**Background**

A maker of vending machines and parcel lockers needs a small open-frame linear solenoid to trip latches and gates. It buys the unit complete from a contract maker. That maker is a general electromechanical works with moulding, machining, die casting, winding, presswork, heading, sintering, spring making, welding and potting, and the usual suppliers of plating, magnets, wire and electronics.

**Goals**

- 10 mm stroke; with current on, one end pushes and the other pulls.
- 12 V DC, 2.4 W, without time limit; 24 V at quarter duty; 38 V, 24 W, at a tenth, for 3 s at most.
- Magnetic pull, before any return force, of at least 0.37 N anywhere on the stroke at 12 V cold, and 1.8 N at 38 V.
- 380 mm/s average once moving, 12 V, no load.
- 50 g payload: slid on the level at 12 V cold, lifted at 24 V, held at 12 V. It returns unaided on the level at friction 0.2.
- Unloaded, it closes at 12 V in any attitude, coil hot.
- It releases whenever current stops.
- 250,000 cycles without side load.

**Constraints**

- 100,000 a year; works cost below €1.50.
- Body within 33 x 22 x 18 mm; moving parts sweep at most 75 mm end to end; mass under 50 g.
- One flat side has four M3 threads for two existing brackets. Distances from the rear (pushing) face and up from the side's middle line, seen with the rear on the left: 7/+5, 19/-5, 8/-3.5 and 24/+3.5 mm. Screws enter 2 mm.
- M3 thread in the pulling end. The pushing end stands at least 7 mm out of the rear face at rest, to pass a bracket.
- Loads: 18 N thrust on the pushing end, 100 N hand pull on the other, 30 N on either of two flying leads.
- Dry indoor use, 0 to 40 °C; winding no hotter than 105 °C (class A).

## Design

**A long stroke on 2.4 watts**

The hard combination is 10 mm of stroke and 2.4 W. The coil must start the movement across the full gap, against its own return force. I allow 10.3 mm between stops so that tolerances leave the full 10.

The return force has a floor. A 50 g load and the moving parts weigh 0.49 + 0.06 = 0.55 N, so friction of 0.2 takes 0.11 N. I aim for 0.14 N at rest. That leaves 0.37 - 0.14 = 0.23 N of useful push there at 12 V.

A flat-ended plunger 6 mm in diameter, with 410 ampere-turns across 10 mm, gives μ0(NI)²A/2g² = about 0.03 N. That is far below the return force, and only stray flux would add to it. A permanent magnet could hold the closed end, but the unit must release when current stops.

So the fixed pole gets a long nose that enters a hollow in the plunger. The nose is 9.5 mm long: an 18° cone for 4.5 mm, then a plain pilot of 3.2 mm. At rest its tip is 1 mm short of the plunger's mouth, so the pull is there from the start. The price is force at the closed end, an estimated 2.3 N at 12 V. I accept that, because the load has to be moved before it can be held.

**Steel round the coil**

A turned tubular case has no flat side for the screw patterns and would need a bracket. A strip with only one leg would carry all the flux past two M3 holes, in 1.5 x (15.9 - 6) = 15 mm², against 28 mm² in the solid plunger. A U with two legs gives 15 + 24 = 39 mm² at the same place.

The frame is therefore 1.5 mm DC01 steel, 29.5 x 20 x 15.9 mm, punched and bent in a progressive die. The sheet gives each M3 screw three threads. An end plate of the same sheet closes the U. Its two tongues sit in notches, and four prongs are staked over them. The cost limit decides this: there are no screws, and no weld to burn the zinc.

**The winding and its heat**

The bobbin leaves 23.5 mm of winding length between diameters of 7.8 and about 14 mm. 2,090 turns of 0.16 mm wire fill 73 per cent of it, enamel included. At a mean turn of 34.2 mm that is 71.5 m and 61 ohms, or 0.2 A at 12 V. The pulses fit the same heat budget: 24²/61 = 9.4 W at a quarter duty and 38²/61 = 23.7 W at a tenth both average 2.4 W.

The frame's envelope has about 27.5 cm² of surface. At 15 W/m²K, 2.4 W warms it by 58 K, so the coil nears 98 °C in a 40 °C room. Leads and wire are rated at 105 °C.

**Keeping the nose central**

Closed, nose and hollow are 0.3 mm apart on each side. If the plunger sits off centre it is pulled sideways and drags, so the rod does the centring. It runs in a 1.9 mm bore through the pole. Rod play gives 0.075 mm at most, and the run-out of bore and seat 0.025 each, 0.125 in all.

The plunger slides directly in the bobbin's 6.2 mm bore. A brass liner would add a piece and widen the magnetic gap. With one diameter from end to end, the plunger has about 20 mm of bearing closed and 10 mm at rest. The bobbin is glass-filled nylon, moulded without draft over that length.

The rod crosses the working gap, so it must not carry flux. It is hard-drawn 316 stainless, 1.8 mm in diameter. Pole and plunger are C10C, cold headed: at this volume, forming the nose and the hollow wastes less steel and time than turning them.

**Two stops and a clean release**

Inward, the plunger's floor lands on a brass washer 0.2 mm thick at the tip of the nose. Without it, steel would close on steel and residual magnetism could hold the plunger.

Outward, a 2.8 mm collar upset on the rod lands on a conical seat inside the pole. A clip would be one more piece and would need a groove in a thin rod. The 100 N hand pull runs through plunger, knurl, rod, collar and pole to the pole's staked head. In the rod it makes 100/2.47 = 40 MPa, and under the staked head 100/6.9 = 15 MPa.

The rod is pressed 6 mm into a 6.5 mm seat, on 3 mm of knurl. The spare depth lets a gauge set the travel.

**Return spring**

A cylindrical spring narrow enough to grip the plunger's head would stand over the 8 mm hole in the end plate. A conical one stands on the plate itself, 13.6 mm wide, and its turns nest. It is 0.3 mm stainless wire, 29 mm free, 17.6 at rest and 7.3 closed. At an estimated 0.0124 N/mm that gives 0.14 and 0.27 N. Its small end springs into a groove behind the plunger's head.

**Leads that can be pulled**

Two 1.4 mm leads lie in the corner of the frame away from the screws. They leave through a window cut in the bend, lined by a grommet on the bobbin. A bought brass band, crimped on both jackets, can't pass the 1.5 mm holes in the bobbin's ear. A pull therefore stops there and never reaches the solder joints or the fine wire. The host supplies the switch, the flyback diode and the pulse timer.

**Assembly**

The bobbin is wound and taped, and its leads are threaded, soldered, crimped and wrapped. The pole is staked in the frame. The coil slides over it, leads first through the window, then the end plate goes on and is staked. The rod enters from the rear because of its collar. The washer drops over it, the plunger is pressed on to the gauge, and the spring is pushed over the head. The leads are folded and tied for packing. Nothing is serviced: the host's screws release the whole unit.

**Check against the brief**

Pull figures are estimates until samples are measured.

- Stroke: met, 10.3 mm between stops for the 10 asked.
- Supply and duty: 2.4 W on average in all three modes; to be tested, as each pulse heats the coil above its average.
- Least pull: by estimate 2.0 N at 38 V against 1.8, but at 12 V just the 0.37 N asked. A coil at the upper end of its 10 per cent on resistance falls short, so the winding must gain ampere-turns before release, as for closing hot below; to be tested.
- Speed: to be tested. The smallest net pull, 0.42 - 0.20 = 0.22 N on 5.8 g, would average about 440 mm/s without friction.
- Payload on the level at 12 V cold: 0.22 N net against 0.11 N of friction; to be tested, as sideways magnetic drag comes on top.
- Payload lifted at 24 V: 1.1 N against 0.69 N at the start; hot, 0.77 N leaves little, which the added copper must widen. To be tested.
- Payload held at 12 V: 1.5 N hot against 0.27 + 0.55 N; to be tested.
- Payload return on the level: 0.14 N against 0.11 N; to be tested. A load hanging on the rod needs help from the host above about 8 g.
- Closing unloaded in any attitude, hot: missed. With the rod upward only about 0.04 N remains for friction, and a plunger far off centre can stall. Before release the winding needs more copper than is drawn, at the same 2.4 W, in a frame enlarged within the 33 x 22 x 18 mm and 50 g allowed, and hot samples must close at 12 V in every attitude. Until then the host should give a 17 V pulse there, and for a hot coil in a 40 °C room. The drawing still has the smaller winding and frame.
- Release: provided for by the washer; to be tested.
- Life: to be tested. The rod takes thrust only.
- Body: met, 29.9 x 20 x 15.9 mm with the staked head, within 33 x 22 x 18.
- Sweep: met, 65.8 mm of 75. Mass: met, 42 g of 50.
- Mounting and head threads: met, M3 at 7/+5, 19/-5, 8/-3.5 and 24/+3.5 mm as asked, and 5 mm deep in the head. Screws have room for their 2 mm; those that enter 3 mm reach the coil.
- Pushing end at rest: met, 8.4 mm out against 7.
- Thrust: 18 N makes only 7 MPa in the rod, but it also passes the knurl, whose grip is to be tested.
- Hand pull: stresses are low, but the knurl's grip is to be tested. Lead pull: to be tested.
- Winding temperature: about 98 °C on average by estimate, with peaks above that in the pulses. At 38 V, 3 s put 71 J into 12.9 g of copper, up to 14 K more: 112 °C against the 105 allowed. Hot copper draws less power than this assumes, so both pulses are to be worked out at its hot resistance, and the enlarged frame sized to keep them under 105 °C; to be tested.
- Dry indoor use: met, all steel is zinc- or nickel-coated or stainless.
- Cost: not costed. Staking, headed steel and the plain nylon bearing serve it; the larger winding and frame add to it, and are to be included when it is worked out against the €1.50.

design.py (build123d, millimetres) builds the pieces and their assembly, and ends with product, the parts list, where each made piece names the folder of its shop programs. Its other words: bodies: what moves as one, the first standing still; joins: how the copies of a body hold; joints: a tree, each at 0 in the pose drawn; flexible: thin and springy; stops: copies that meet at the end of a range; springs: their two ends; cables: drawn only; order: each copy with the way it comes from, and how far; show: about six seconds of the product at work; stands: false if it is held, hung or bolted down; mounted: what a wall, door or bench holds; set: formed after fitting; in_place: wound, tied or threaded where it sits; yearly: how many are made in a year; spec: the ratings, loads, sizes and flows of such a product; drives: what moves each axis; tools: tool points with their payload; tolerances: datums, sizes and fits that matter, by piece.

FILE: design.py
"""Open-frame push-pull solenoid, 12 V, 2.4 W, 10 mm stroke, drawn with the plunger closed, as the current holds it.

x runs along the coil, from the rear face of the frame (0) to the head of the plunger.
The pieces on the coil's centre line are built along their own X axis.
"""
import math

from build123d import *


# Pull of the coil in newtons (cold, or hot at 85 C), and the spring against it:
#   gap               0    0.5      2      4      6      8     10   10.3
#   12 V, always    2.3   0.95   0.68   0.54   0.42   0.46   0.43   0.37      the whole stroke from rest in 30 ms
#   12 V, hot       1.5   0.62   0.44   0.36   0.30   0.34   0.29   0.25      in 48 ms; with the rod upward only just
#   24 V, 25%       5.7    2.7    1.9    1.6    1.2    1.1    1.2    1.1      lifts the payload from rest in 61 ms
#   24 V, hot       4.4    2.0    1.4    1.2   0.83   0.83   0.85   0.77      in 134 ms
#   38 V, 10%       8.9    4.7    3.3    2.7    2.1    2.0    2.1    2.0
#   spring         0.27   0.27   0.25   0.22   0.20   0.17   0.15   0.14      plunger and rod weigh 0.055
STROKE = 10
TRAVEL = STROKE + 0.3           # from stop to stop, so that the tolerances leave the whole stroke
RATED_FORCE = 0.37              # newtons: the least pull anywhere on the stroke, at 12 V and 2.4 W
PEAK_FORCE = 1.8                # the same at 38 V and 24 W
SPEED = 380                     # mm a second over the stroke once it moves, at 12 V without load
# Payload: 12 V holds it closed and, cold, slides it through the stroke; 24 V lifts it, hot too.
# The spring returns it on the level up to a friction of 0.25. Hanging on the rod, more than 8 g is returned by the host.
PAYLOAD = 0.05
ROD_THRUST = 18                 # twice the closed pull at 24 W
HAND_PULL = 100                 # on the head, against the outward stop
LEAD_PULL = 30                  # on either lead

# U-frame and end plate
SHEET = 1.5
FRAME_LENGTH = 29.5
FRAME_WIDTH = 20
FRAME_HEIGHT = 15.9
BEND_RADIUS = 0.8               # the tightest that the sheet bears
DIE_ROLL = 0.3                  # along the cut edges of the frame's outer face
INSIDE_WIDTH = FRAME_WIDTH - 2 * SHEET
PRONG_PROUD = 1                 # prongs beyond the end plate
PLATE_FRONT = FRAME_LENGTH - PRONG_PROUD
PLATE_BACK = PLATE_FRONT - SHEET
PLATE_WIDTH = INSIDE_WIDTH - 0.2        # between the legs; the staking jig presses them home
PLATE_ROLL = 0.4                # die roll on the rear face: leads it between the legs and over the sleeve
CORNER_RADIUS = 0.5
TONGUE_WIDTH = 5.5
TONGUE_RADIUS = 0.5
NOTCH_WIDTH = TONGUE_WIDTH + 0.2
NOTCH_RELIEF = 0.3
NOTCH_MOUTH = 0.4               # lead-in for the tongue, which the staking closes
LIP_REACH = 0.5                 # staked lip over the tongue
CHISEL_OFFSET = 0.7             # from the side of the notch to the chisel mark
CHISEL_DEPTH = 0.5
PLATE_HOLE = 8
WINDOW_X, WINDOW_Y, WINDOW_Z = 3.1, 3.5, -3     # way out for the leads: the far lower corner, cut right through the bend
WINDOW_RADIUS = 0.75
M3, M3_PITCH, M3_CORE = 3, 0.5, 2.5     # ISO 261 M3 x 0.5: mounting holes and head
# The leg gives its screws three threads; they may enter 2 mm from its outer face, and reach the coil at 3.
MOUNT_PATTERNS = [(7, 12, -10), (8, 16, 7)]     # diagonal pairs: first hole from the rear, spacing along, spacing across
MOUNT_HOLES = [(x + k * along, (k - 0.5) * across) for x, along, across in MOUNT_PATTERNS for k in (0, 1)]

# Working gap: a long nose on the pole enters a hollow in the plunger, so that the pull is there from the start of the stroke
SHOULDER_X = 7.5                # of the pole piece
NOSE_LENGTH = 9.5               # a cone, and a plain pilot in front of it
NOSE_TIP_D = 3.2
CONE_LENGTH = 4.5
CONE_ANGLE = 18                 # included, on nose and hollow
CONE_SLOPE = math.tan(math.radians(CONE_ANGLE / 2))
NOSE_ROOT_D = NOSE_TIP_D + 2 * CONE_LENGTH * CONE_SLOPE
CONE_GAP = 0.3                  # a side, closed; off centre in it, the plunger is pulled sideways and drags
RUN_OUT = 0.05                  # of the rod's bore to the nose, and of its seat to the hollow

# Stop washer: on the rod, at the tip of the nose; keeps the iron faces apart, so that the plunger lets go
WASHER_D = 3.4
WASHER_HOLE = 2
WASHER_THICKNESS = 0.2

# Plunger: one diameter from end to end
PLUNGER_D = 6
HEAD_X = 36.8                   # face of the head, closed
MOUTH_X = SHOULDER_X + WASHER_THICKNESS         # clear of the shoulder: one punch forms mouth and floor, one die the whole nose
PLUNGER_LENGTH = HEAD_X - MOUTH_X
MOUTH_CHAMFER = 0.1
HOLLOW = [(x, d / 2 + CONE_GAP) for x, d in ((NOSE_LENGTH, NOSE_TIP_D), (CONE_LENGTH, NOSE_TIP_D), (0, NOSE_ROOT_D))]      # (depth, radius)
HEAD_CHAMFER = 0.5
HEAD_LENGTH = 1                 # in front of the spring's groove
GROOVE_WIDTH = 0.6
GROOVE_D = 5.4                  # one wire deep: the spring's end turn springs over the head and lies sunk in it
HEAD_THREAD_DEPTH = 5
HEAD_DRILL_DEPTH = 7
HEAD_COUNTERSINK = 3.3
DRILL_POINT = 118
LEAD_IN = 0.3

# Push rod
ROD_D = 1.8                     # for thrust only: 15 N sideways at its tip is its limit
ROD_UNDER = 0.025               # h9, as the wire is drawn
ROD_OUT = 18.7                  # beyond the rear face, closed
ROD_SEAT = 6                    # pressed into the plunger, to a gauge that sets the travel
ROD_HOLE = ROD_D                # H9: the plain wire slides in it, and only the knurl is tight
ROD_HOLE_DEPTH = ROD_SEAT + 0.5         # the rod never bottoms before the gauge is met
ROD_PILOT = 2.5                 # plain end that lines the rod up before the knurl bites
ROD_KNURL = 3                   # long
KNURL_D = ROD_D + 0.06          # rolled up from the wire, over its crests
KNURL_BAND = [-0.01, 0.02]      # it bites in the largest seat, and passes the pole's smallest bore
ROD_LENGTH = ROD_OUT + MOUTH_X + NOSE_LENGTH + ROD_SEAT
ROD_CHAMFER = 0.2
COLLAR_D = 2.8                  # upset on the rod: the outward stop, steel on steel
COLLAR_LENGTH = 0.8
COLLAR_X = -3.8                 # front of its rim, closed
STOP_ANGLE = 120                # included, on the collar and its seat in the pole piece
STOP_SLOPE = 1 / math.tan(math.radians(STOP_ANGLE / 2))

# Pole piece
POLE_PLAY = 0.1                 # in the bobbin, which it centres
POLE_BODY = SHOULDER_X - SHEET  # from the back of the frame to the shoulder
POLE_LENGTH = POLE_BODY + NOSE_LENGTH
POLE_BORE = ROD_D + 0.1         # guides the rod, which centres the plunger's hollow on the nose
POLE_POCKET_D = COLLAR_D + 0.4  # the collar travels in it
POLE_SEAT = COLLAR_X + TRAVEL - SHEET       # where the collar's rim lands
SPIGOT_D = 5
SPIGOT_HOLE = SPIGOT_D + 0.1
STAKE_D = 5.9
STAKE_HEIGHT = 0.4

# Bobbin
BOBBIN_X = SHEET + 0.2          # end play, so that the end plate seats in its notches
BOBBIN_LENGTH = PLATE_BACK - BOBBIN_X
BOBBIN_BORE = PLUNGER_D + 0.2   # the plunger's bearing: 20 long closed, 10 at rest
BEARING_START = SHOULDER_X - BOBBIN_X - 0.5     # straight from here to the front; behind it the seat of the pole piece has draft
BOBBIN_WALL = 0.8
TUBE_D = BOBBIN_BORE + 2 * BOBBIN_WALL
SLEEVE_D = PLATE_HOLE - 0.2
SLEEVE_CHAMFER = 0.2
ROOT_RADIUS = 0.4               # between tube and flanges
FLANGE = 0.9
REAR_FLANGE_D = 15
FRONT_FLANGE_WIDTH = INSIDE_WIDTH - 0.4     # keys the coil between the legs
FRONT_FLANGE_HEIGHT = 15
FLANGE_CORNER = 0.8
SLEEVE_LENGTH = SHEET - 0.1
DRAFT = 0.5
DRAFT_SLOPE = math.tan(math.radians(DRAFT))

# Winding: bought wire, wound on the bobbin in 16 layers
WIRE_D = 0.16
ENAMEL_D = 0.18                 # over the enamel, IEC 60317 grade 1
TURNS = 2090
COIL_START = BOBBIN_X + FLANGE
COIL_LENGTH = BOBBIN_LENGTH - 2 * FLANGE
COIL_END_D = 13.5
COIL_CROWN_D = 14.2
COIL_MEAN_D = (COIL_END_D + 2 * COIL_CROWN_D) / 3
COIL_FILL = TURNS * math.pi * ENAMEL_D ** 2 / 4 / (COIL_LENGTH * (COIL_MEAN_D - TUBE_D) / 2)        # 0.73 of the winding space
MEAN_TURN = math.pi * (TUBE_D + COIL_MEAN_D) / 2
WIRE_METRES = TURNS * MEAN_TURN / 1000
WIRE_AREA = math.pi * WIRE_D ** 2 / 4
COIL_OHMS = 0.01724 * WIRE_METRES / WIRE_AREA       # 61 ohms (60 within 10%): 0.2 A at 12 V
COIL_GRAMS = 8.96 * WIRE_METRES * WIRE_AREA
TAIL_D = 0.4                    # each end of the wire, twisted three-fold
TAIL_X = COIL_LENGTH - 0.4      # both ends come up at the front flange
TAIL_LENGTH = 4

# Tapes, solder joints and leads
INSULATION = 0.1                # two layers of polyester
INSULATION_LENGTH = COIL_LENGTH - 0.8
WRAP = 0.15                     # three layers of black tape
LEAD_D = 1.4                    # UL1569, 24 AWG, 105 C like the coil that it lies on
CORE_D = 0.6
STRIPPED = 4
LEAD_SPACING = 2
LEAD_ANGLE = 47                 # from straight down: in the far lower corner, inside the frame and away from the mounting screws
LEAD_RADIUS = 8.1               # from the centre line
LEAD_PLACES = [(side * LEAD_SPACING / 2, -LEAD_RADIUS) for side in (1, -1)]       # before the turn by LEAD_ANGLE
LEAD_HOLE = LEAD_D + 0.1        # through the ear of the rear flange
GROMMET_D = LEAD_HOLE + 2 * BOBBIN_WALL     # on the ear: takes the leads through the frame's window
GROMMET_LENGTH = SHEET
EAR_ROOT_WIDTH = 10
POCKET_WIDTH = 8                # where the tape lifts off the coil
POCKET_ROOT = 4                 # from the centre line
ANCHOR_LENGTH = 4               # brass band, crimped on both jackets in front of the ear
ANCHOR_WALL = 0.3
JOINT_D = 1.2
JOINT_LENGTH = 3.5
JOINT_BUTT = 0.5                # from its rear end to the winding's wire
JOINT_X = TAIL_X - TAIL_LENGTH - JOINT_BUTT

# Conical return spring
SPRING_WIRE = 0.3
SPRING_OUTER = 13.6
SPRING_TAPER = 0.47             # radius lost in a turn: more than the wire, so that the turns nest
SPRING_END_R = (GROOVE_D + SPRING_WIRE) / 2
SPRING_FITTED = HEAD_X - HEAD_LENGTH - PLATE_FRONT      # 7.3 closed, 17.6 at rest
SPRING_FREE = 29                # presses with 0.14 N at rest and 0.27 N closed
SPRING_FLAT_HALVES = 8          # half turns that lie on the end plate when closed
SPRING_RISE = [0.5, 1.5, 2.3, 3.5, 4.8, 6.4]        # height after each further half turn, up to the groove
SPRING_LAST_ARC = 80            # degrees beyond the last whole half turn; both lie on the floor of the groove
SPRING_GRIP = 0.15              # the end turn is coiled so much smaller than the groove, within 0.15

# The leads, folded to a hank under the frame: (along the hank, across it, height)
HANK_ANGLE = 33
HANK_HEIGHT = 5.5
AXIS_Z = HANK_HEIGHT + FRAME_HEIGHT / 2
HANK = [
    [(0.0, 6.0, 8.7), (-3.2, 3.2, 8.5), (-3.5, -5.5, 4.8), (0.8, -8.9, 3.4), (7.9, -7.4, 3.4), (10.2, -1.2, 2.9),
     (6.4, 3.7, 3.5), (0.0, 3.7, 4.0), (-5.8, 1.6, 4.8), (-11.9, 1.3, 5.0), (-16.9, -1.4, 5.3), (-18.8, -7.2, 4.9),
     (-16.4, -12.1, 4.0), (-9.9, -13.8, 3.6), (-1.7, -13.1, 3.3), (8.9, -12.2, 3.0), (14.4, -5.5, 3.0), (10.7, 2.6, 2.0),
     (2.1, 3.3, 2.2), (-5.8, 1.2, 3.3), (-11.5, 1.0, 3.5), (-15.3, -1.0, 3.7), (-16.6, -5.1, 3.5), (-14.9, -10.0, 3.4),
     (-9.1, -12.1, 3.6), (1.0, -10.8, 3.4), (9.0, -9.3, 3.1), (13.2, -3.0, 1.4), (9.4, 2.1, 0.7), (1.0, 1.1, 2.2),
     (-5.3, 0.4, 1.9), (-10.6, 1.8, 1.8), (-15.8, 2.5, 1.6), (-20.4, 0.1, 1.0), (-22.1, -5.9, 0.7), (-19.8, -10.9, 0.8),
     (-15.1, -12.7, 1.3), (-8.2, -11.0, 2.1), (0.9, -9.3, 1.8), (6.0, -8.3, 1.4), (9.0, -7.7, 1.1)],
    [(-1.1, 4.7, 6.9), (-3.8, 1.6, 6.0), (-2.3, -3.9, 4.5), (2.1, -7.5, 3.0), (7.6, -5.8, 2.2), (8.6, -0.8, 2.5),
     (4.9, 2.6, 3.3), (-2.4, 0.7, 3.8), (-5.8, -0.1, 4.3), (-10.9, -0.3, 5.0), (-14.2, -2.6, 5.1), (-15.2, -7.1, 5.0),
     (-13.4, -12.1, 5.1), (-8.5, -14.1, 5.2), (1.0, -13.0, 4.7), (10.9, -12.7, 4.5), (16.1, -6.5, 4.1), (12.3, 0.0, 4.8),
     (2.8, -0.1, 3.8), (-5.7, -1.6, 3.8), (-10.4, -1.8, 4.3), (-12.9, -3.7, 4.5), (-13.7, -6.6, 4.6), (-12.1, -10.0, 4.7),
     (-7.7, -11.7, 5.0), (-1.8, -10.5, 4.8), (5.9, -9.4, 4.7), (11.1, -6.9, 4.1), (12.0, -2.6, 2.4), (8.3, 0.7, 0.8),
     (0.6, -0.6, 1.5), (-5.3, -1.2, 2.2), (-10.5, -0.2, 2.1), (-15.7, -0.3, 2.1), (-19.9, -3.2, 2.2), (-21.3, -8.6, 2.3),
     (-19.1, -13.6, 2.0), (-14.9, -14.9, 2.0), (-8.2, -12.6, 2.1), (1.0, -11.0, 1.8), (6.5, -10.5, 1.7), (10.0, -10.2, 1.6)],
]

# Rubber band, twice round the hank
BAND_WIDTH = 1.4
BAND_THICKNESS = 1
BAND_EDGE = 0.3
BAND_ALONG = -8.6
BAND_CORNERS = [(-13.0, 2.0), (1.2, 1.8), (1.8, 5.1), (-14.0, 5.2), (-13.8, 3.4)]       # middles of the outermost strands
BAND_TOP = max(height for _, height in BAND_CORNERS) + LEAD_D / 2 + BAND_THICKNESS
BAND_LEANS = (10, 16)


def point_length(d):
    """Length of a twist drill's point."""
    return d / 2 / math.tan(math.radians(DRILL_POINT / 2))


def bore_radius(x):
    """Of the bobbin, x from its rear face."""
    return BOBBIN_BORE / 2 + max(BEARING_START - x, 0) * DRAFT_SLOPE


def notch_side(staked):
    """One side of a leg's notch, from its floor to the tip of the prong."""
    side = NOTCH_WIDTH / 2
    if not staked:
        return [(PLATE_BACK, side), (FRAME_LENGTH - NOTCH_MOUTH, side), (FRAME_LENGTH, side + NOTCH_MOUTH)]
    return [(PLATE_BACK, side), (PLATE_FRONT, side), (PLATE_FRONT, side - LIP_REACH), (PLATE_FRONT + LIP_REACH, side - LIP_REACH),
            (FRAME_LENGTH, side + CHISEL_OFFSET / 4), (FRAME_LENGTH - CHISEL_DEPTH, side + CHISEL_OFFSET), (FRAME_LENGTH, side + CHISEL_OFFSET + CHISEL_DEPTH)]


def make_frame(staked=True):
    """One strip bent to a U. The prongs are staked over the end plate after the coil is in."""
    with BuildPart() as frame:
        with BuildSketch() as section:
            Rectangle(FRAME_LENGTH, FRAME_WIDTH, align=(Align.MIN, Align.CENTER))
            fillet(section.vertices().group_by(Axis.X)[0], BEND_RADIUS + SHEET)
            with Locations((SHEET, 0)):
                RectangleRounded(2 * FRAME_LENGTH, INSIDE_WIDTH, BEND_RADIUS, align=(Align.MIN, Align.CENTER), mode=Mode.SUBTRACT)
        extrude(amount=FRAME_HEIGHT / 2, both=True)
        fillet(frame.edges().filter_by(Axis.Y).group_by(Axis.X)[-1], CORNER_RADIUS)
        skin = [*frame.faces().filter_by(Axis.Y).filter_by(lambda face: abs(face.center().Y) > INSIDE_WIDTH / 2 + SHEET / 2), frame.faces().sort_by(Axis.X)[0]]
        fillet([edge for face in skin for edge in face.edges() if abs(edge.center().Z) > FRAME_HEIGHT / 4], DIE_ROLL)
        # notches for the tongues of the end plate, relieved in their corners
        side = notch_side(staked)
        side.append((FRAME_LENGTH + 1, side[-1][1]))
        with BuildSketch(Plane.XZ):
            Polygon(*[(x, -z) for x, z in side], *side[::-1], align=None)
            with Locations((PLATE_BACK, NOTCH_WIDTH / 2), (PLATE_BACK, -NOTCH_WIDTH / 2)):
                Circle(NOTCH_RELIEF)
        extrude(amount=FRAME_WIDTH, both=True, mode=Mode.SUBTRACT)
        # M3 mounting holes in one leg
        with BuildSketch(Plane.XZ):
            with Locations(*MOUNT_HOLES):
                Circle(M3 / 2)
        extrude(amount=FRAME_WIDTH, mode=Mode.SUBTRACT)
        # seat of the pole piece
        with BuildSketch(Plane.YZ):
            Circle(SPIGOT_HOLE / 2)
        extrude(amount=SHEET, mode=Mode.SUBTRACT)
        # window for the leads
        with Locations((WINDOW_X, WINDOW_Y, WINDOW_Z)):
            window = Box(FRAME_HEIGHT, FRAME_HEIGHT, FRAME_HEIGHT, align=(Align.MAX, Align.MIN, Align.MAX), mode=Mode.PRIVATE)
        add(window.fillet(WINDOW_RADIUS, window.faces().sort_by(Axis.Z)[-1].edges()), mode=Mode.SUBTRACT)
    return frame.part


def make_end_plate():
    """Closes the magnetic circuit round the plunger; a tongue at each side sits in the frame."""
    with BuildPart() as plate:
        with BuildSketch(Plane.YZ):
            RectangleRounded(PLATE_WIDTH, FRAME_HEIGHT, CORNER_RADIUS)
            RectangleRounded(FRAME_WIDTH, TONGUE_WIDTH, TONGUE_RADIUS)
            Circle(PLATE_HOLE / 2, mode=Mode.SUBTRACT)
        extrude(amount=SHEET)
        fillet(plate.faces().sort_by(Axis.X)[0].edges(), PLATE_ROLL)
    return plate.part


def spigot_length():
    """The spigot before staking: its proud end has the volume of the staked head."""
    return SHEET + STAKE_HEIGHT * (STAKE_D ** 2 - POLE_POCKET_D ** 2) / (SPIGOT_D ** 2 - POLE_POCKET_D ** 2)


def pole_outline(staked, bore):
    """(x, radius) from the seat of the rod's collar, out of the pocket and round to the tip of the nose."""
    if staked:
        end = -SHEET - STAKE_HEIGHT
        spigot = [(end, STAKE_D / 2 - STAKE_HEIGHT / 2), (end + STAKE_HEIGHT / 2, STAKE_D / 2), (-SHEET, STAKE_D / 2), (-SHEET, SPIGOT_D / 2)]
    else:
        end = -spigot_length()
        spigot = [(end, SPIGOT_D / 2 - LEAD_IN), (end + LEAD_IN, SPIGOT_D / 2)]
    seat = [(POLE_SEAT + (COLLAR_D - d) / 2 * STOP_SLOPE, d / 2) for d in (bore, POLE_POCKET_D)]
    mouth = [(end + LEAD_IN, POLE_POCKET_D / 2), (end, POLE_POCKET_D / 2 + LEAD_IN)]
    root, rim = (bore_radius(x) - POLE_PLAY / 2 for x in (0, POLE_BODY))
    body = [(0, SPIGOT_D / 2), (0, root), (POLE_BODY - LEAD_IN, rim), (POLE_BODY, rim - LEAD_IN / 3)]
    nose = [(POLE_BODY, NOSE_ROOT_D / 2), (POLE_BODY + CONE_LENGTH, NOSE_TIP_D / 2), (POLE_LENGTH, NOSE_TIP_D / 2), (POLE_LENGTH, bore / 2)]
    return [*seat, *mouth, *spigot, *body, *nose]


def make_pole_piece(staked=True):
    # The fixed pole: a nose that enters the plunger, a bore for the rod, and a pocket whose floor stops the rod's collar
    with BuildPart() as pole:
        with BuildSketch():
            Polygon(*pole_outline(staked, POLE_BORE), align=None)
        revolve(axis=Axis.X)
    return pole.part


def winding_space(reach):
    """(x, z) of the room between the flanges, whose inner faces have draft from the parting plane."""
    near, far = FLANGE - reach * DRAFT_SLOPE, BOBBIN_LENGTH - FLANGE + reach * DRAFT_SLOPE
    return [(FLANGE, 0), (near, -reach), (far, -reach), (BOBBIN_LENGTH - FLANGE, 0), (far, reach), (near, reach)]


def make_bobbin():
    """Spool of the coil and bearing of the plunger; its sleeve centres it in the end plate, and its ear holds the leads."""
    high = FRONT_FLANGE_HEIGHT / 2
    lean, end = high * DRAFT_SLOPE, BOBBIN_LENGTH + SLEEVE_LENGTH
    corner = Plane.YZ.rotated((LEAD_ANGLE, 0, 0))
    with BuildPart() as bobbin:
        with BuildSketch(corner):
            Circle(REAR_FLANGE_D / 2)
            # ear
            Polygon((EAR_ROOT_WIDTH / 2, -POCKET_ROOT), (-EAR_ROOT_WIDTH / 2, -POCKET_ROOT),
                    *[(side * (LEAD_SPACING + GROMMET_D) / 2, -LEAD_RADIUS) for side in (-1, 1)], align=None)
        extrude(amount=FLANGE)
        # grommet and holes for the leads
        with BuildSketch(corner.offset(-GROMMET_LENGTH)):
            with Locations((0, -LEAD_RADIUS)):
                SlotCenterToCenter(LEAD_SPACING, GROMMET_D)
        extrude(amount=GROMMET_LENGTH + FLANGE)
        with BuildSketch(corner.offset(-GROMMET_LENGTH)):
            with Locations(*LEAD_PLACES):
                Circle(LEAD_HOLE / 2)
        extrude(amount=GROMMET_LENGTH + FLANGE, mode=Mode.SUBTRACT)
        with BuildSketch(Plane.YZ.offset(BOBBIN_LENGTH - FLANGE)) as flange:
            wide = FRONT_FLANGE_WIDTH / 2
            Polygon((wide, 0), (wide - lean, high), (lean - wide, high), (-wide, 0), (lean - wide, -high), (wide - lean, -high), align=None)
            fillet(flange.vertices().filter_by(lambda v: abs(v.Y) > 1), FLANGE_CORNER)
        extrude(amount=FLANGE)
        with BuildSketch(Plane.XZ):
            Polygon(*winding_space(2 * high), align=None)
        extrude(amount=FRONT_FLANGE_WIDTH, both=True, mode=Mode.SUBTRACT)
        # tube and sleeve; the tube's ends rise into the flanges with a round root
        hub = REAR_FLANGE_D / 3
        roots = [(x, TUBE_D / 2) for x in (BOBBIN_LENGTH - FLANGE + lean, FLANGE - lean)]
        with BuildSketch() as tube:
            Polygon((0, 0), (end, 0), (end, SLEEVE_D / 2 - SLEEVE_CHAMFER), (end - SLEEVE_CHAMFER, SLEEVE_D / 2), (BOBBIN_LENGTH, SLEEVE_D / 2),
                    (BOBBIN_LENGTH, hub), (roots[0][0], hub), *roots, (roots[1][0], hub), (0, hub), align=None)
            fillet([tube.vertices().sort_by_distance(root)[0] for root in roots], ROOT_RADIUS)
        revolve(axis=Axis.X)
        # the bore, with a lead-in at each end
        with BuildSketch():
            Polygon((0, 0), (end, 0), (end, BOBBIN_BORE / 2 + LEAD_IN), *[(x, bore_radius(x)) for x in (end - LEAD_IN, BEARING_START, LEAD_IN)],
                    (0, bore_radius(0) + LEAD_IN), align=None)
        revolve(axis=Axis.X, mode=Mode.SUBTRACT)
    return bobbin.part


def barrel(over):
    """Half section of the crowned winding with layers of that thickness over it."""
    with BuildSketch() as section:
        with BuildLine():
            ends = (0, COIL_END_D / 2 + over), (COIL_LENGTH, COIL_END_D / 2 + over)
            ThreePointArc(ends[0], (COIL_LENGTH / 2, COIL_CROWN_D / 2 + over), ends[1])
            Polyline(ends[1], (COIL_LENGTH, 0), (0, 0), ends[0])
        make_face()
    return section.sketch


def make_winding():
    # Enamelled copper wire, wound on the bobbin, with both ends brought out to the leads
    with BuildPart() as winding:
        with BuildSketch() as section:
            add(barrel(0))
            Rectangle(COIL_LENGTH, TUBE_D / 2, align=Align.MIN, mode=Mode.SUBTRACT)
            fillet(section.vertices().sort_by(Axis.Y)[:2], ROOT_RADIUS)
        revolve(axis=Axis.X)
        for y, z in LEAD_PLACES:
            with BuildLine() as tail:
                FilletPolyline((TAIL_X, y, 1 - COIL_END_D / 2), (TAIL_X, y, z), (TAIL_X - TAIL_LENGTH, y, z), radius=TAIL_D)
            with BuildSketch(Plane(tail.line @ 0, z_dir=tail.line % 0)):
                Circle(TAIL_D / 2)
            sweep(path=tail.line)
    return winding.part


def make_insulation():
    # Polyester tape between the winding and the solder joints
    with BuildPart() as tape:
        revolve(barrel(INSULATION), axis=Axis.X)
        revolve(barrel(0), axis=Axis.X, mode=Mode.SUBTRACT)
        split(bisect_by=Plane.YZ.offset(INSULATION_LENGTH), keep=Keep.BOTTOM)
    return tape.part


def make_solder_joint():
    # Joins the bared end of a lead to an end of the winding
    with BuildPart() as joint:
        with BuildSketch(Plane.YZ):
            Circle(JOINT_D / 2)
        extrude(amount=JOINT_LENGTH)
        fillet(joint.edges().filter_by(GeomType.CIRCLE), JOINT_D / 4)
        with BuildSketch(Plane.YZ.offset(JOINT_LENGTH)):
            Circle(TAIL_D / 2 + 0.02)
        extrude(amount=JOINT_BUTT - JOINT_LENGTH, mode=Mode.SUBTRACT)
    return joint.part


def make_lead_anchor():
    # A band crimped on both leads. It can't pass the holes in the bobbin's ear, so a pull never reaches the joints or the fine wire
    with BuildPart() as anchor:
        with BuildSketch(Plane.YZ):
            SlotCenterToCenter(LEAD_SPACING, LEAD_D + 2 * ANCHOR_WALL)
            with GridLocations(LEAD_SPACING, 0, 2, 1):
                Circle(LEAD_D / 2, mode=Mode.SUBTRACT)
        extrude(amount=ANCHOR_LENGTH)
    return anchor.part


def make_outer_wrap():
    """Black tape over the coil; in one corner of the frame it covers the leads, their anchor and their joints."""
    # the pocket for the leads, folded shut at the front
    corners = [(-POCKET_WIDTH / 2, -POCKET_ROOT), *LEAD_PLACES[::-1], (POCKET_WIDTH / 2, -POCKET_ROOT)]
    with BuildPart() as wrap:
        for over, mode in ((WRAP, Mode.ADD), (0, Mode.SUBTRACT)):
            revolve(barrel(INSULATION + over), axis=Axis.X, mode=mode)
            with BuildSketch(Plane.YZ):
                Polygon(*corners, align=None)
                offset(amount=LEAD_D / 2 + ANCHOR_WALL + over)
            extrude(amount=COIL_LENGTH - WRAP + over, mode=mode)
    return wrap.part


def make_plunger():
    """The moving iron: a tapered hollow with the rod's seat at the rear; spring groove and M3 hole in the head."""
    r, groove = PLUNGER_D / 2, PLUNGER_LENGTH - HEAD_LENGTH
    with BuildPart() as plunger:
        with BuildSketch():
            Polygon((0, 0), (PLUNGER_LENGTH, 0), (PLUNGER_LENGTH, r - HEAD_CHAMFER), (PLUNGER_LENGTH - HEAD_CHAMFER, r),
                    (MOUTH_CHAMFER, r), (0, r - MOUTH_CHAMFER), align=None)
            with Locations((groove, GROOVE_D / 2)):
                Rectangle(GROOVE_WIDTH, r, align=(Align.MAX, Align.MIN), mode=Mode.SUBTRACT)
        revolve(axis=Axis.X)
        with Locations(Plane.YZ.offset(PLUNGER_LENGTH)):
            CounterSinkHole(M3 / 2, HEAD_COUNTERSINK / 2, HEAD_THREAD_DEPTH, 90)
        with BuildSketch():
            floor, seat = PLUNGER_LENGTH - HEAD_DRILL_DEPTH, NOSE_LENGTH + ROD_HOLE_DEPTH
            Polygon((floor - point_length(M3_CORE), 0), (PLUNGER_LENGTH, 0), (PLUNGER_LENGTH, M3_CORE / 2), (floor, M3_CORE / 2), align=None)
            # hollow for the pole's nose, and seat of the rod
            Polygon((0, 0), (seat + point_length(ROD_HOLE), 0), (seat, ROD_HOLE / 2), (NOSE_LENGTH + ROD_CHAMFER, ROD_HOLE / 2),
                    (NOSE_LENGTH, ROD_HOLE / 2 + ROD_CHAMFER), *HOLLOW, align=None)
        revolve(axis=Axis.X, mode=Mode.SUBTRACT)
    return plunger.part


def rod_outline():
    """(x, radius) from the tip that pushes, over the collar, to the end in the plunger."""
    r, rim = ROD_D / 2, ROD_OUT + COLLAR_X
    collar = [(rim - COLLAR_LENGTH, r), (rim - COLLAR_LENGTH, COLLAR_D / 2), (rim, COLLAR_D / 2), (rim + (COLLAR_D / 2 - r) * STOP_SLOPE, r)]
    return [(0, 0), (0, r - ROD_CHAMFER), (ROD_CHAMFER, r), *collar, (ROD_LENGTH - ROD_CHAMFER, r), (ROD_LENGTH, r - ROD_CHAMFER), (ROD_LENGTH, 0)]


def make_push_rod():
    """Hard-drawn 316, which stays non-magnetic, so that it doesn't bridge the working gap."""
    with BuildPart() as rod:
        with BuildSketch():
            Polygon(*rod_outline(), align=None)
            # straight knurl, drawn as a plain band over its crests
            with Locations((ROD_LENGTH - ROD_PILOT, 0)):
                Rectangle(ROD_KNURL, KNURL_D / 2, align=(Align.MAX, Align.MIN))
        revolve(axis=Axis.X)
    return rod.part


def make_stop_washer():
    # The plunger lands on it
    with BuildPart() as washer:
        with BuildSketch(Plane.YZ):
            Circle(WASHER_D / 2)
            Circle(WASHER_HOLE / 2, mode=Mode.SUBTRACT)
        extrude(amount=WASHER_THICKNESS)
    return washer.part


def spring_arcs():
    """(degrees, radius, rise) of each arc of the closed spring, from its wide end."""
    cone = [0] * (SPRING_FLAT_HALVES + 1) + SPRING_RISE
    heights = cone + [SPRING_FITTED - SPRING_WIRE] * 2
    radii = [(SPRING_OUTER - SPRING_WIRE - k * SPRING_TAPER) / 2 for k in range(len(cone))] + [SPRING_END_R] * 2
    halves = [(180, (radii[k] + radii[k + 1]) / 2, heights[k + 1] - heights[k]) for k in range(len(heights) - 1)]
    return halves + [(SPRING_LAST_ARC, SPRING_END_R, 0)]


def make_spring():
    """Right-handed and conical: the wide turns nest on the end plate, the last grips the plunger's groove."""
    points, step = [Vector(0, 0, (SPRING_WIRE - SPRING_OUTER) / 2)], 20
    for k, (degrees, radius, rise) in enumerate(spring_arcs()):
        start, inward = points[-1], Vector(0, 0, (-1) ** k * radius)
        points += [start + inward - inward.rotate(Axis.X, a) + Vector(rise * a / degrees, 0, 0) for a in range(step, degrees + 1, step)]
    with BuildPart() as spring:
        with BuildLine() as wire:
            Spline(*points)
        with BuildSketch(Plane(wire.line @ 0, z_dir=wire.line % 0)):
            Circle(SPRING_WIRE / 2)
        sweep(path=wire.line, is_frenet=True)
    return spring.part


def band_turn():
    """One turn of the band round the hank, with its top at the origin."""
    with BuildSketch() as strands:
        Polygon(*[(across, height - BAND_TOP) for across, height in BAND_CORNERS], align=None)
        offset(amount=LEAD_D / 2)
    with BuildPart() as turn:
        with BuildSketch(Plane.YZ):
            add(strands.sketch)
            offset(amount=BAND_THICKNESS)
            add(strands.sketch, mode=Mode.SUBTRACT)
        extrude(amount=BAND_WIDTH / 2, both=True)
        fillet(turn.faces().filter_by(Axis.X).edges(), BAND_EDGE)
    return turn.part


def make_rubber_band():
    """Two turns that lie together on top of the hank and part underneath."""
    # One endless band, doubled; its crossing is drawn as two turns that merge
    turn = band_turn()
    with BuildPart() as band:
        for side, lean in zip((-1, 1), BAND_LEANS):
            with Locations(Location((side * (BAND_WIDTH - BAND_EDGE) / 2, 0, BAND_TOP), (0, -lean, 0))):
                add(turn)
    return band.part


def on_axis(x):
    return Location((x, 0, AXIS_Z))


def in_corner(x, y=0, z=0):
    """On the coil, which is turned so that its leads lie in the corner of the frame; x from the rear flange."""
    return on_axis(COIL_START + x) * Rot(LEAD_ANGLE, 0, 0) * Pos(0, y, z)


def lead_way(k):
    """Points and directions of a lead, from its solder joint, through anchor and grommet and round the hank."""
    points = [in_corner(x, *LEAD_PLACES[k]).position for x in (JOINT_X, -FLANGE - GROMMET_LENGTH)] + [Vector(p).rotate(Axis.Z, HANK_ANGLE) for p in HANK[k]]
    runs = [(b - a).normalized() for a, b in zip(points, points[1:])]
    ways = [runs[0], runs[0], *((a + b).normalized() for a, b in zip(runs[1:], runs[2:])), runs[-1]]
    return [["stator", [round(v, 2) for v in p], [round(v, 2) for v in w]] for p, w in zip(points, ways)]


def stripped_end(k):
    # The bared and tinned end of a lead
    body, point, way = lead_way(k)[-1]
    return [[body, point, way], [body, [round(p + STRIPPED * w, 2) for p, w in zip(point, way)], way]]


if __name__ == "__main__":
    solder_joint = make_solder_joint()
    assembly = Compound(children=[
        on_axis(0) * make_frame(),  # Frame-1
        on_axis(PLATE_BACK) * make_end_plate(),  # End plate-1
        on_axis(SHEET) * make_pole_piece(),  # Pole piece-1
        on_axis(BOBBIN_X) * make_bobbin(),  # Bobbin-1
        in_corner(0) * make_winding(),  # Winding-1
        in_corner(0) * make_insulation(),  # Insulation tape-1
        *[in_corner(JOINT_X, y, z) * solder_joint for y, z in LEAD_PLACES],  # Solder joint
        in_corner(0, 0, -LEAD_RADIUS) * make_lead_anchor(),  # Lead anchor-1
        in_corner(0) * make_outer_wrap(),  # Outer wrap-1
        on_axis(SHOULDER_X + NOSE_LENGTH) * make_stop_washer(),  # Stop washer-1
        on_axis(MOUTH_X) * make_plunger(),  # Plunger-1
        on_axis(-ROD_OUT) * make_push_rod(),  # Push rod-1
        on_axis(PLATE_FRONT + SPRING_WIRE / 2) * make_spring(),  # Return spring-1
        Rot(0, 0, HANK_ANGLE) * Pos(BAND_ALONG, 0, 0) * make_rubber_band(),  # Rubber band-1
    ])

product = {
    "name": "Open-frame push-pull solenoid, 12 V, 10 mm stroke",
    "yearly": 100000,
    "pieces": {
        "Frame": {"folder": "frame", "material": "steel DC01", "finish": "zinc steel", "set": True},
        "End plate": {"folder": "end_plate", "material": "steel DC01", "finish": "zinc steel"},
        "Pole piece": {"folder": "pole_piece", "material": "cold-heading steel C10C", "finish": "zinc steel", "set": True},
        "Bobbin": {"folder": "bobbin", "material": "PA6-GF30", "finish": "black plastic"},
        "Plunger": {"folder": "plunger", "material": "cold-heading steel C10C", "finish": "nickel"},
        "Push rod": {"folder": "push_rod", "material": "stainless steel 316", "finish": "stainless steel"},
        "Stop washer": {"folder": "stop_washer", "material": "brass C260", "finish": "brass"},
        # It is coiled to its free length; the bender's piece stands at the closed height
        "Return spring": {"folder": "return_spring", "material": "stainless spring steel 301", "finish": "stainless steel", "flexible": True},
        # Only the wire is bought: the maker winds it on the bobbin. Its turns are drawn as one solid
        "Winding": {"bought": f"enamelled copper wire {WIRE_D} mm, wound to a coil of {TURNS} turns, {COIL_OHMS:.0f} ohm, 12 V 2.4 W",
                    "material": "copper", "finish": "copper", "grams": round(COIL_GRAMS, 1)},
        "Insulation tape": {"bought": "polyester electrical tape 0.05 thick, 130 C", "material": "PET", "finish": "yellow plastic", "grams": 0.1},
        "Outer wrap": {"bought": "glossy black polyester electrical tape 0.05 thick, 130 C", "material": "PET", "finish": "#151517 plastic", "grams": 0.2},
        "Solder joint": {"bought": "solder Sn99.3Cu0.7", "material": "tin", "finish": "tin", "grams": 0.03},
        "Lead anchor": {"bought": f"brass crimp band {ANCHOR_LENGTH} x {ANCHOR_WALL}, serrated, for two leads of {LEAD_D}", "material": "brass C260", "finish": "brass", "grams": 0.1},
        "Rubber band": {"bought": "rubber band 1.4 x 1", "material": "rubber NR", "finish": "#d9b06c rubber", "grams": 0.15},
    },
    "bodies": {"stator": ["Frame-1"], "mover": ["Plunger-1", "Push rod-1"]},
    "joins": [
        ["Frame-1", "End plate-1", "stake"],
        ["Pole piece-1", "Frame-1", "stake"],
        ["Push rod-1", "Plunger-1", "press"],
        ["Winding-1", "Bobbin-1", "linked"],
        ["Insulation tape-1", "Winding-1", "glue"],
        ["Outer wrap-1", "Insulation tape-1", "glue"],
        ["Outer wrap-1", "Lead anchor-1", "glue"],
        ["Solder joint-1", "Winding-1", "solder"],
        ["Solder joint-2", "Winding-1", "solder"],
    ],
    # 0 is closed, on the stop washer; at rest the spring holds the rod's collar on its seat in the pole piece.
    "joints": [{"name": "stroke", "type": "slide", "on": "stator", "moves": "mover", "at": [PLATE_BACK, 0, AXIS_Z], "axis": [1, 0, 0],
                "range": [0, TRAVEL]}],
    "stops": [{"joint": "stroke", "at": 0, "between": ["Plunger-1", "Stop washer-1"]},
              {"joint": "stroke", "at": TRAVEL, "between": ["Push rod-1", "Pole piece-1"]}],
    "springs": [{"copy": "Return spring-1", "from": ["stator", [PLATE_FRONT, 0, AXIS_Z]], "to": ["mover", [HEAD_X - HEAD_LENGTH, 0, AXIS_Z]]}],
    # The coil only pulls inward, and is rated by its least pull on the stroke; the spring drives outward
    "drives": [{"joint": "stroke", "by": ["Winding-1", "Plunger-1"], "rated": RATED_FORCE, "peak": PEAK_FORCE, "speed": SPEED, "brake": False}],
    "tools": [{"on": "Push rod-1", "at": [-ROD_OUT, 0, AXIS_Z], "payload_kg": PAYLOAD}],
    # One rail from the host: 12 V DC, 0.2 A, for the whole stroke and without time limit.
    # For more force the coil bears 24 V, 0.39 A for 19 s, or 38 V, 0.62 A for 3 s.
    # The host's switch stops it, and the host has the flyback diode and the timer or fuse.
    # Lead 1, solder joint 1, winding, solder joint 2, lead 2; polarity is free. No board, brake or sensor.
    "cables": [*({"d": LEAD_D, "finish": "#b5202a plastic", "through": lead_way(k)} for k in (0, 1)),
               *({"d": CORE_D, "finish": "tin", "through": stripped_end(k)} for k in (0, 1))],
    "order": [
        {"put": ["Frame-1"]},
        {"put": ["Pole piece-1"], "from": [1, 0, 0], "travel": 35},
        {"group": "coil", "steps": [
            {"put": ["Bobbin-1"]},
            {"put": ["Winding-1"], "in_place": "wound"},
            {"put": ["Insulation tape-1"], "in_place": "wound"},
            # The leads are threaded through the ear, which holds them in line with the winding's ends.
            {"put": ["Solder joint-1", "Solder joint-2"], "from": [-1, 0, 0], "travel": 4},
            {"put": ["Lead anchor-1"], "from": [0, 1, -1], "travel": 6},
            {"put": ["Outer wrap-1"], "in_place": "wound"}]},
        {"put": ["@coil"], "from": [1, 0, 0], "travel": 35},
        {"put": ["End plate-1"], "from": [1, 0, 0], "travel": 12},
        {"put": ["Push rod-1"], "from": [-1, 0, 0], "travel": 30},
        {"put": ["Stop washer-1"], "from": [1, 0, 0], "travel": 15},
        {"put": ["Plunger-1"], "from": [1, 0, 0], "travel": 25},
        {"put": ["Return spring-1"], "from": [1, 0, 0], "travel": 12},
        {"put": ["Rubber band-1"], "in_place": "tied"},
    ],
    "show": [{"move": {"stroke": at}, "seconds": seconds} for at, seconds in ((TRAVEL, 0.6), (TRAVEL, 0.5), (0, 0.3), (0, 0.6)) * 3],
    # The rod's play and the run-out at both ends of it keep the working gap even. One die forms the pole's body and nose.
    "tolerances": {
        "Pole piece": {"datums": [[POLE_BODY / 2, bore_radius(POLE_BODY / 2) - POLE_PLAY / 2, 0]],
                       "features": [{"at": [POLE_LENGTH - 1, POLE_BORE / 2, 0], "size": "H9", "position": RUN_OUT}]},
        "Plunger": {"datums": [[NOSE_LENGTH, NOSE_TIP_D / 2, 0], [NOSE_LENGTH - 1, NOSE_TIP_D / 2 + CONE_GAP, 0]],
                    "features": [{"at": [NOSE_LENGTH + 1, ROD_HOLE / 2, 0], "size": "H9", "position": RUN_OUT}]},
        "Push rod": {"features": [*({"at": [x, ROD_D / 2, 0], "size": [-ROD_UNDER, 0]} for x in (ROD_OUT + SHOULDER_X, ROD_LENGTH - ROD_PILOT / 2)),
                                  {"at": [ROD_LENGTH - ROD_PILOT - ROD_KNURL / 2, KNURL_D / 2, 0], "size": KNURL_BAND}]}},
    "stands": False,
    "mounted": ["Frame-1"],
    "spec": {"grams": 42, "volts": 12, "watts": 2.4, "mates": [["Frame-1", "M3"], ["Plunger-1", "M3"]],
             "loads": [{"on": "Push rod-1", "newtons": ROD_THRUST, "way": [1, 0, 0], "at": [-ROD_OUT, 0, AXIS_Z]},
                       {"on": "Plunger-1", "newtons": HAND_PULL, "way": [1, 0, 0], "at": [HEAD_X, 0, AXIS_Z]},
                       {"on": "Lead anchor-1", "newtons": LEAD_PULL, "way": [-1, 0, 0]}]},
}
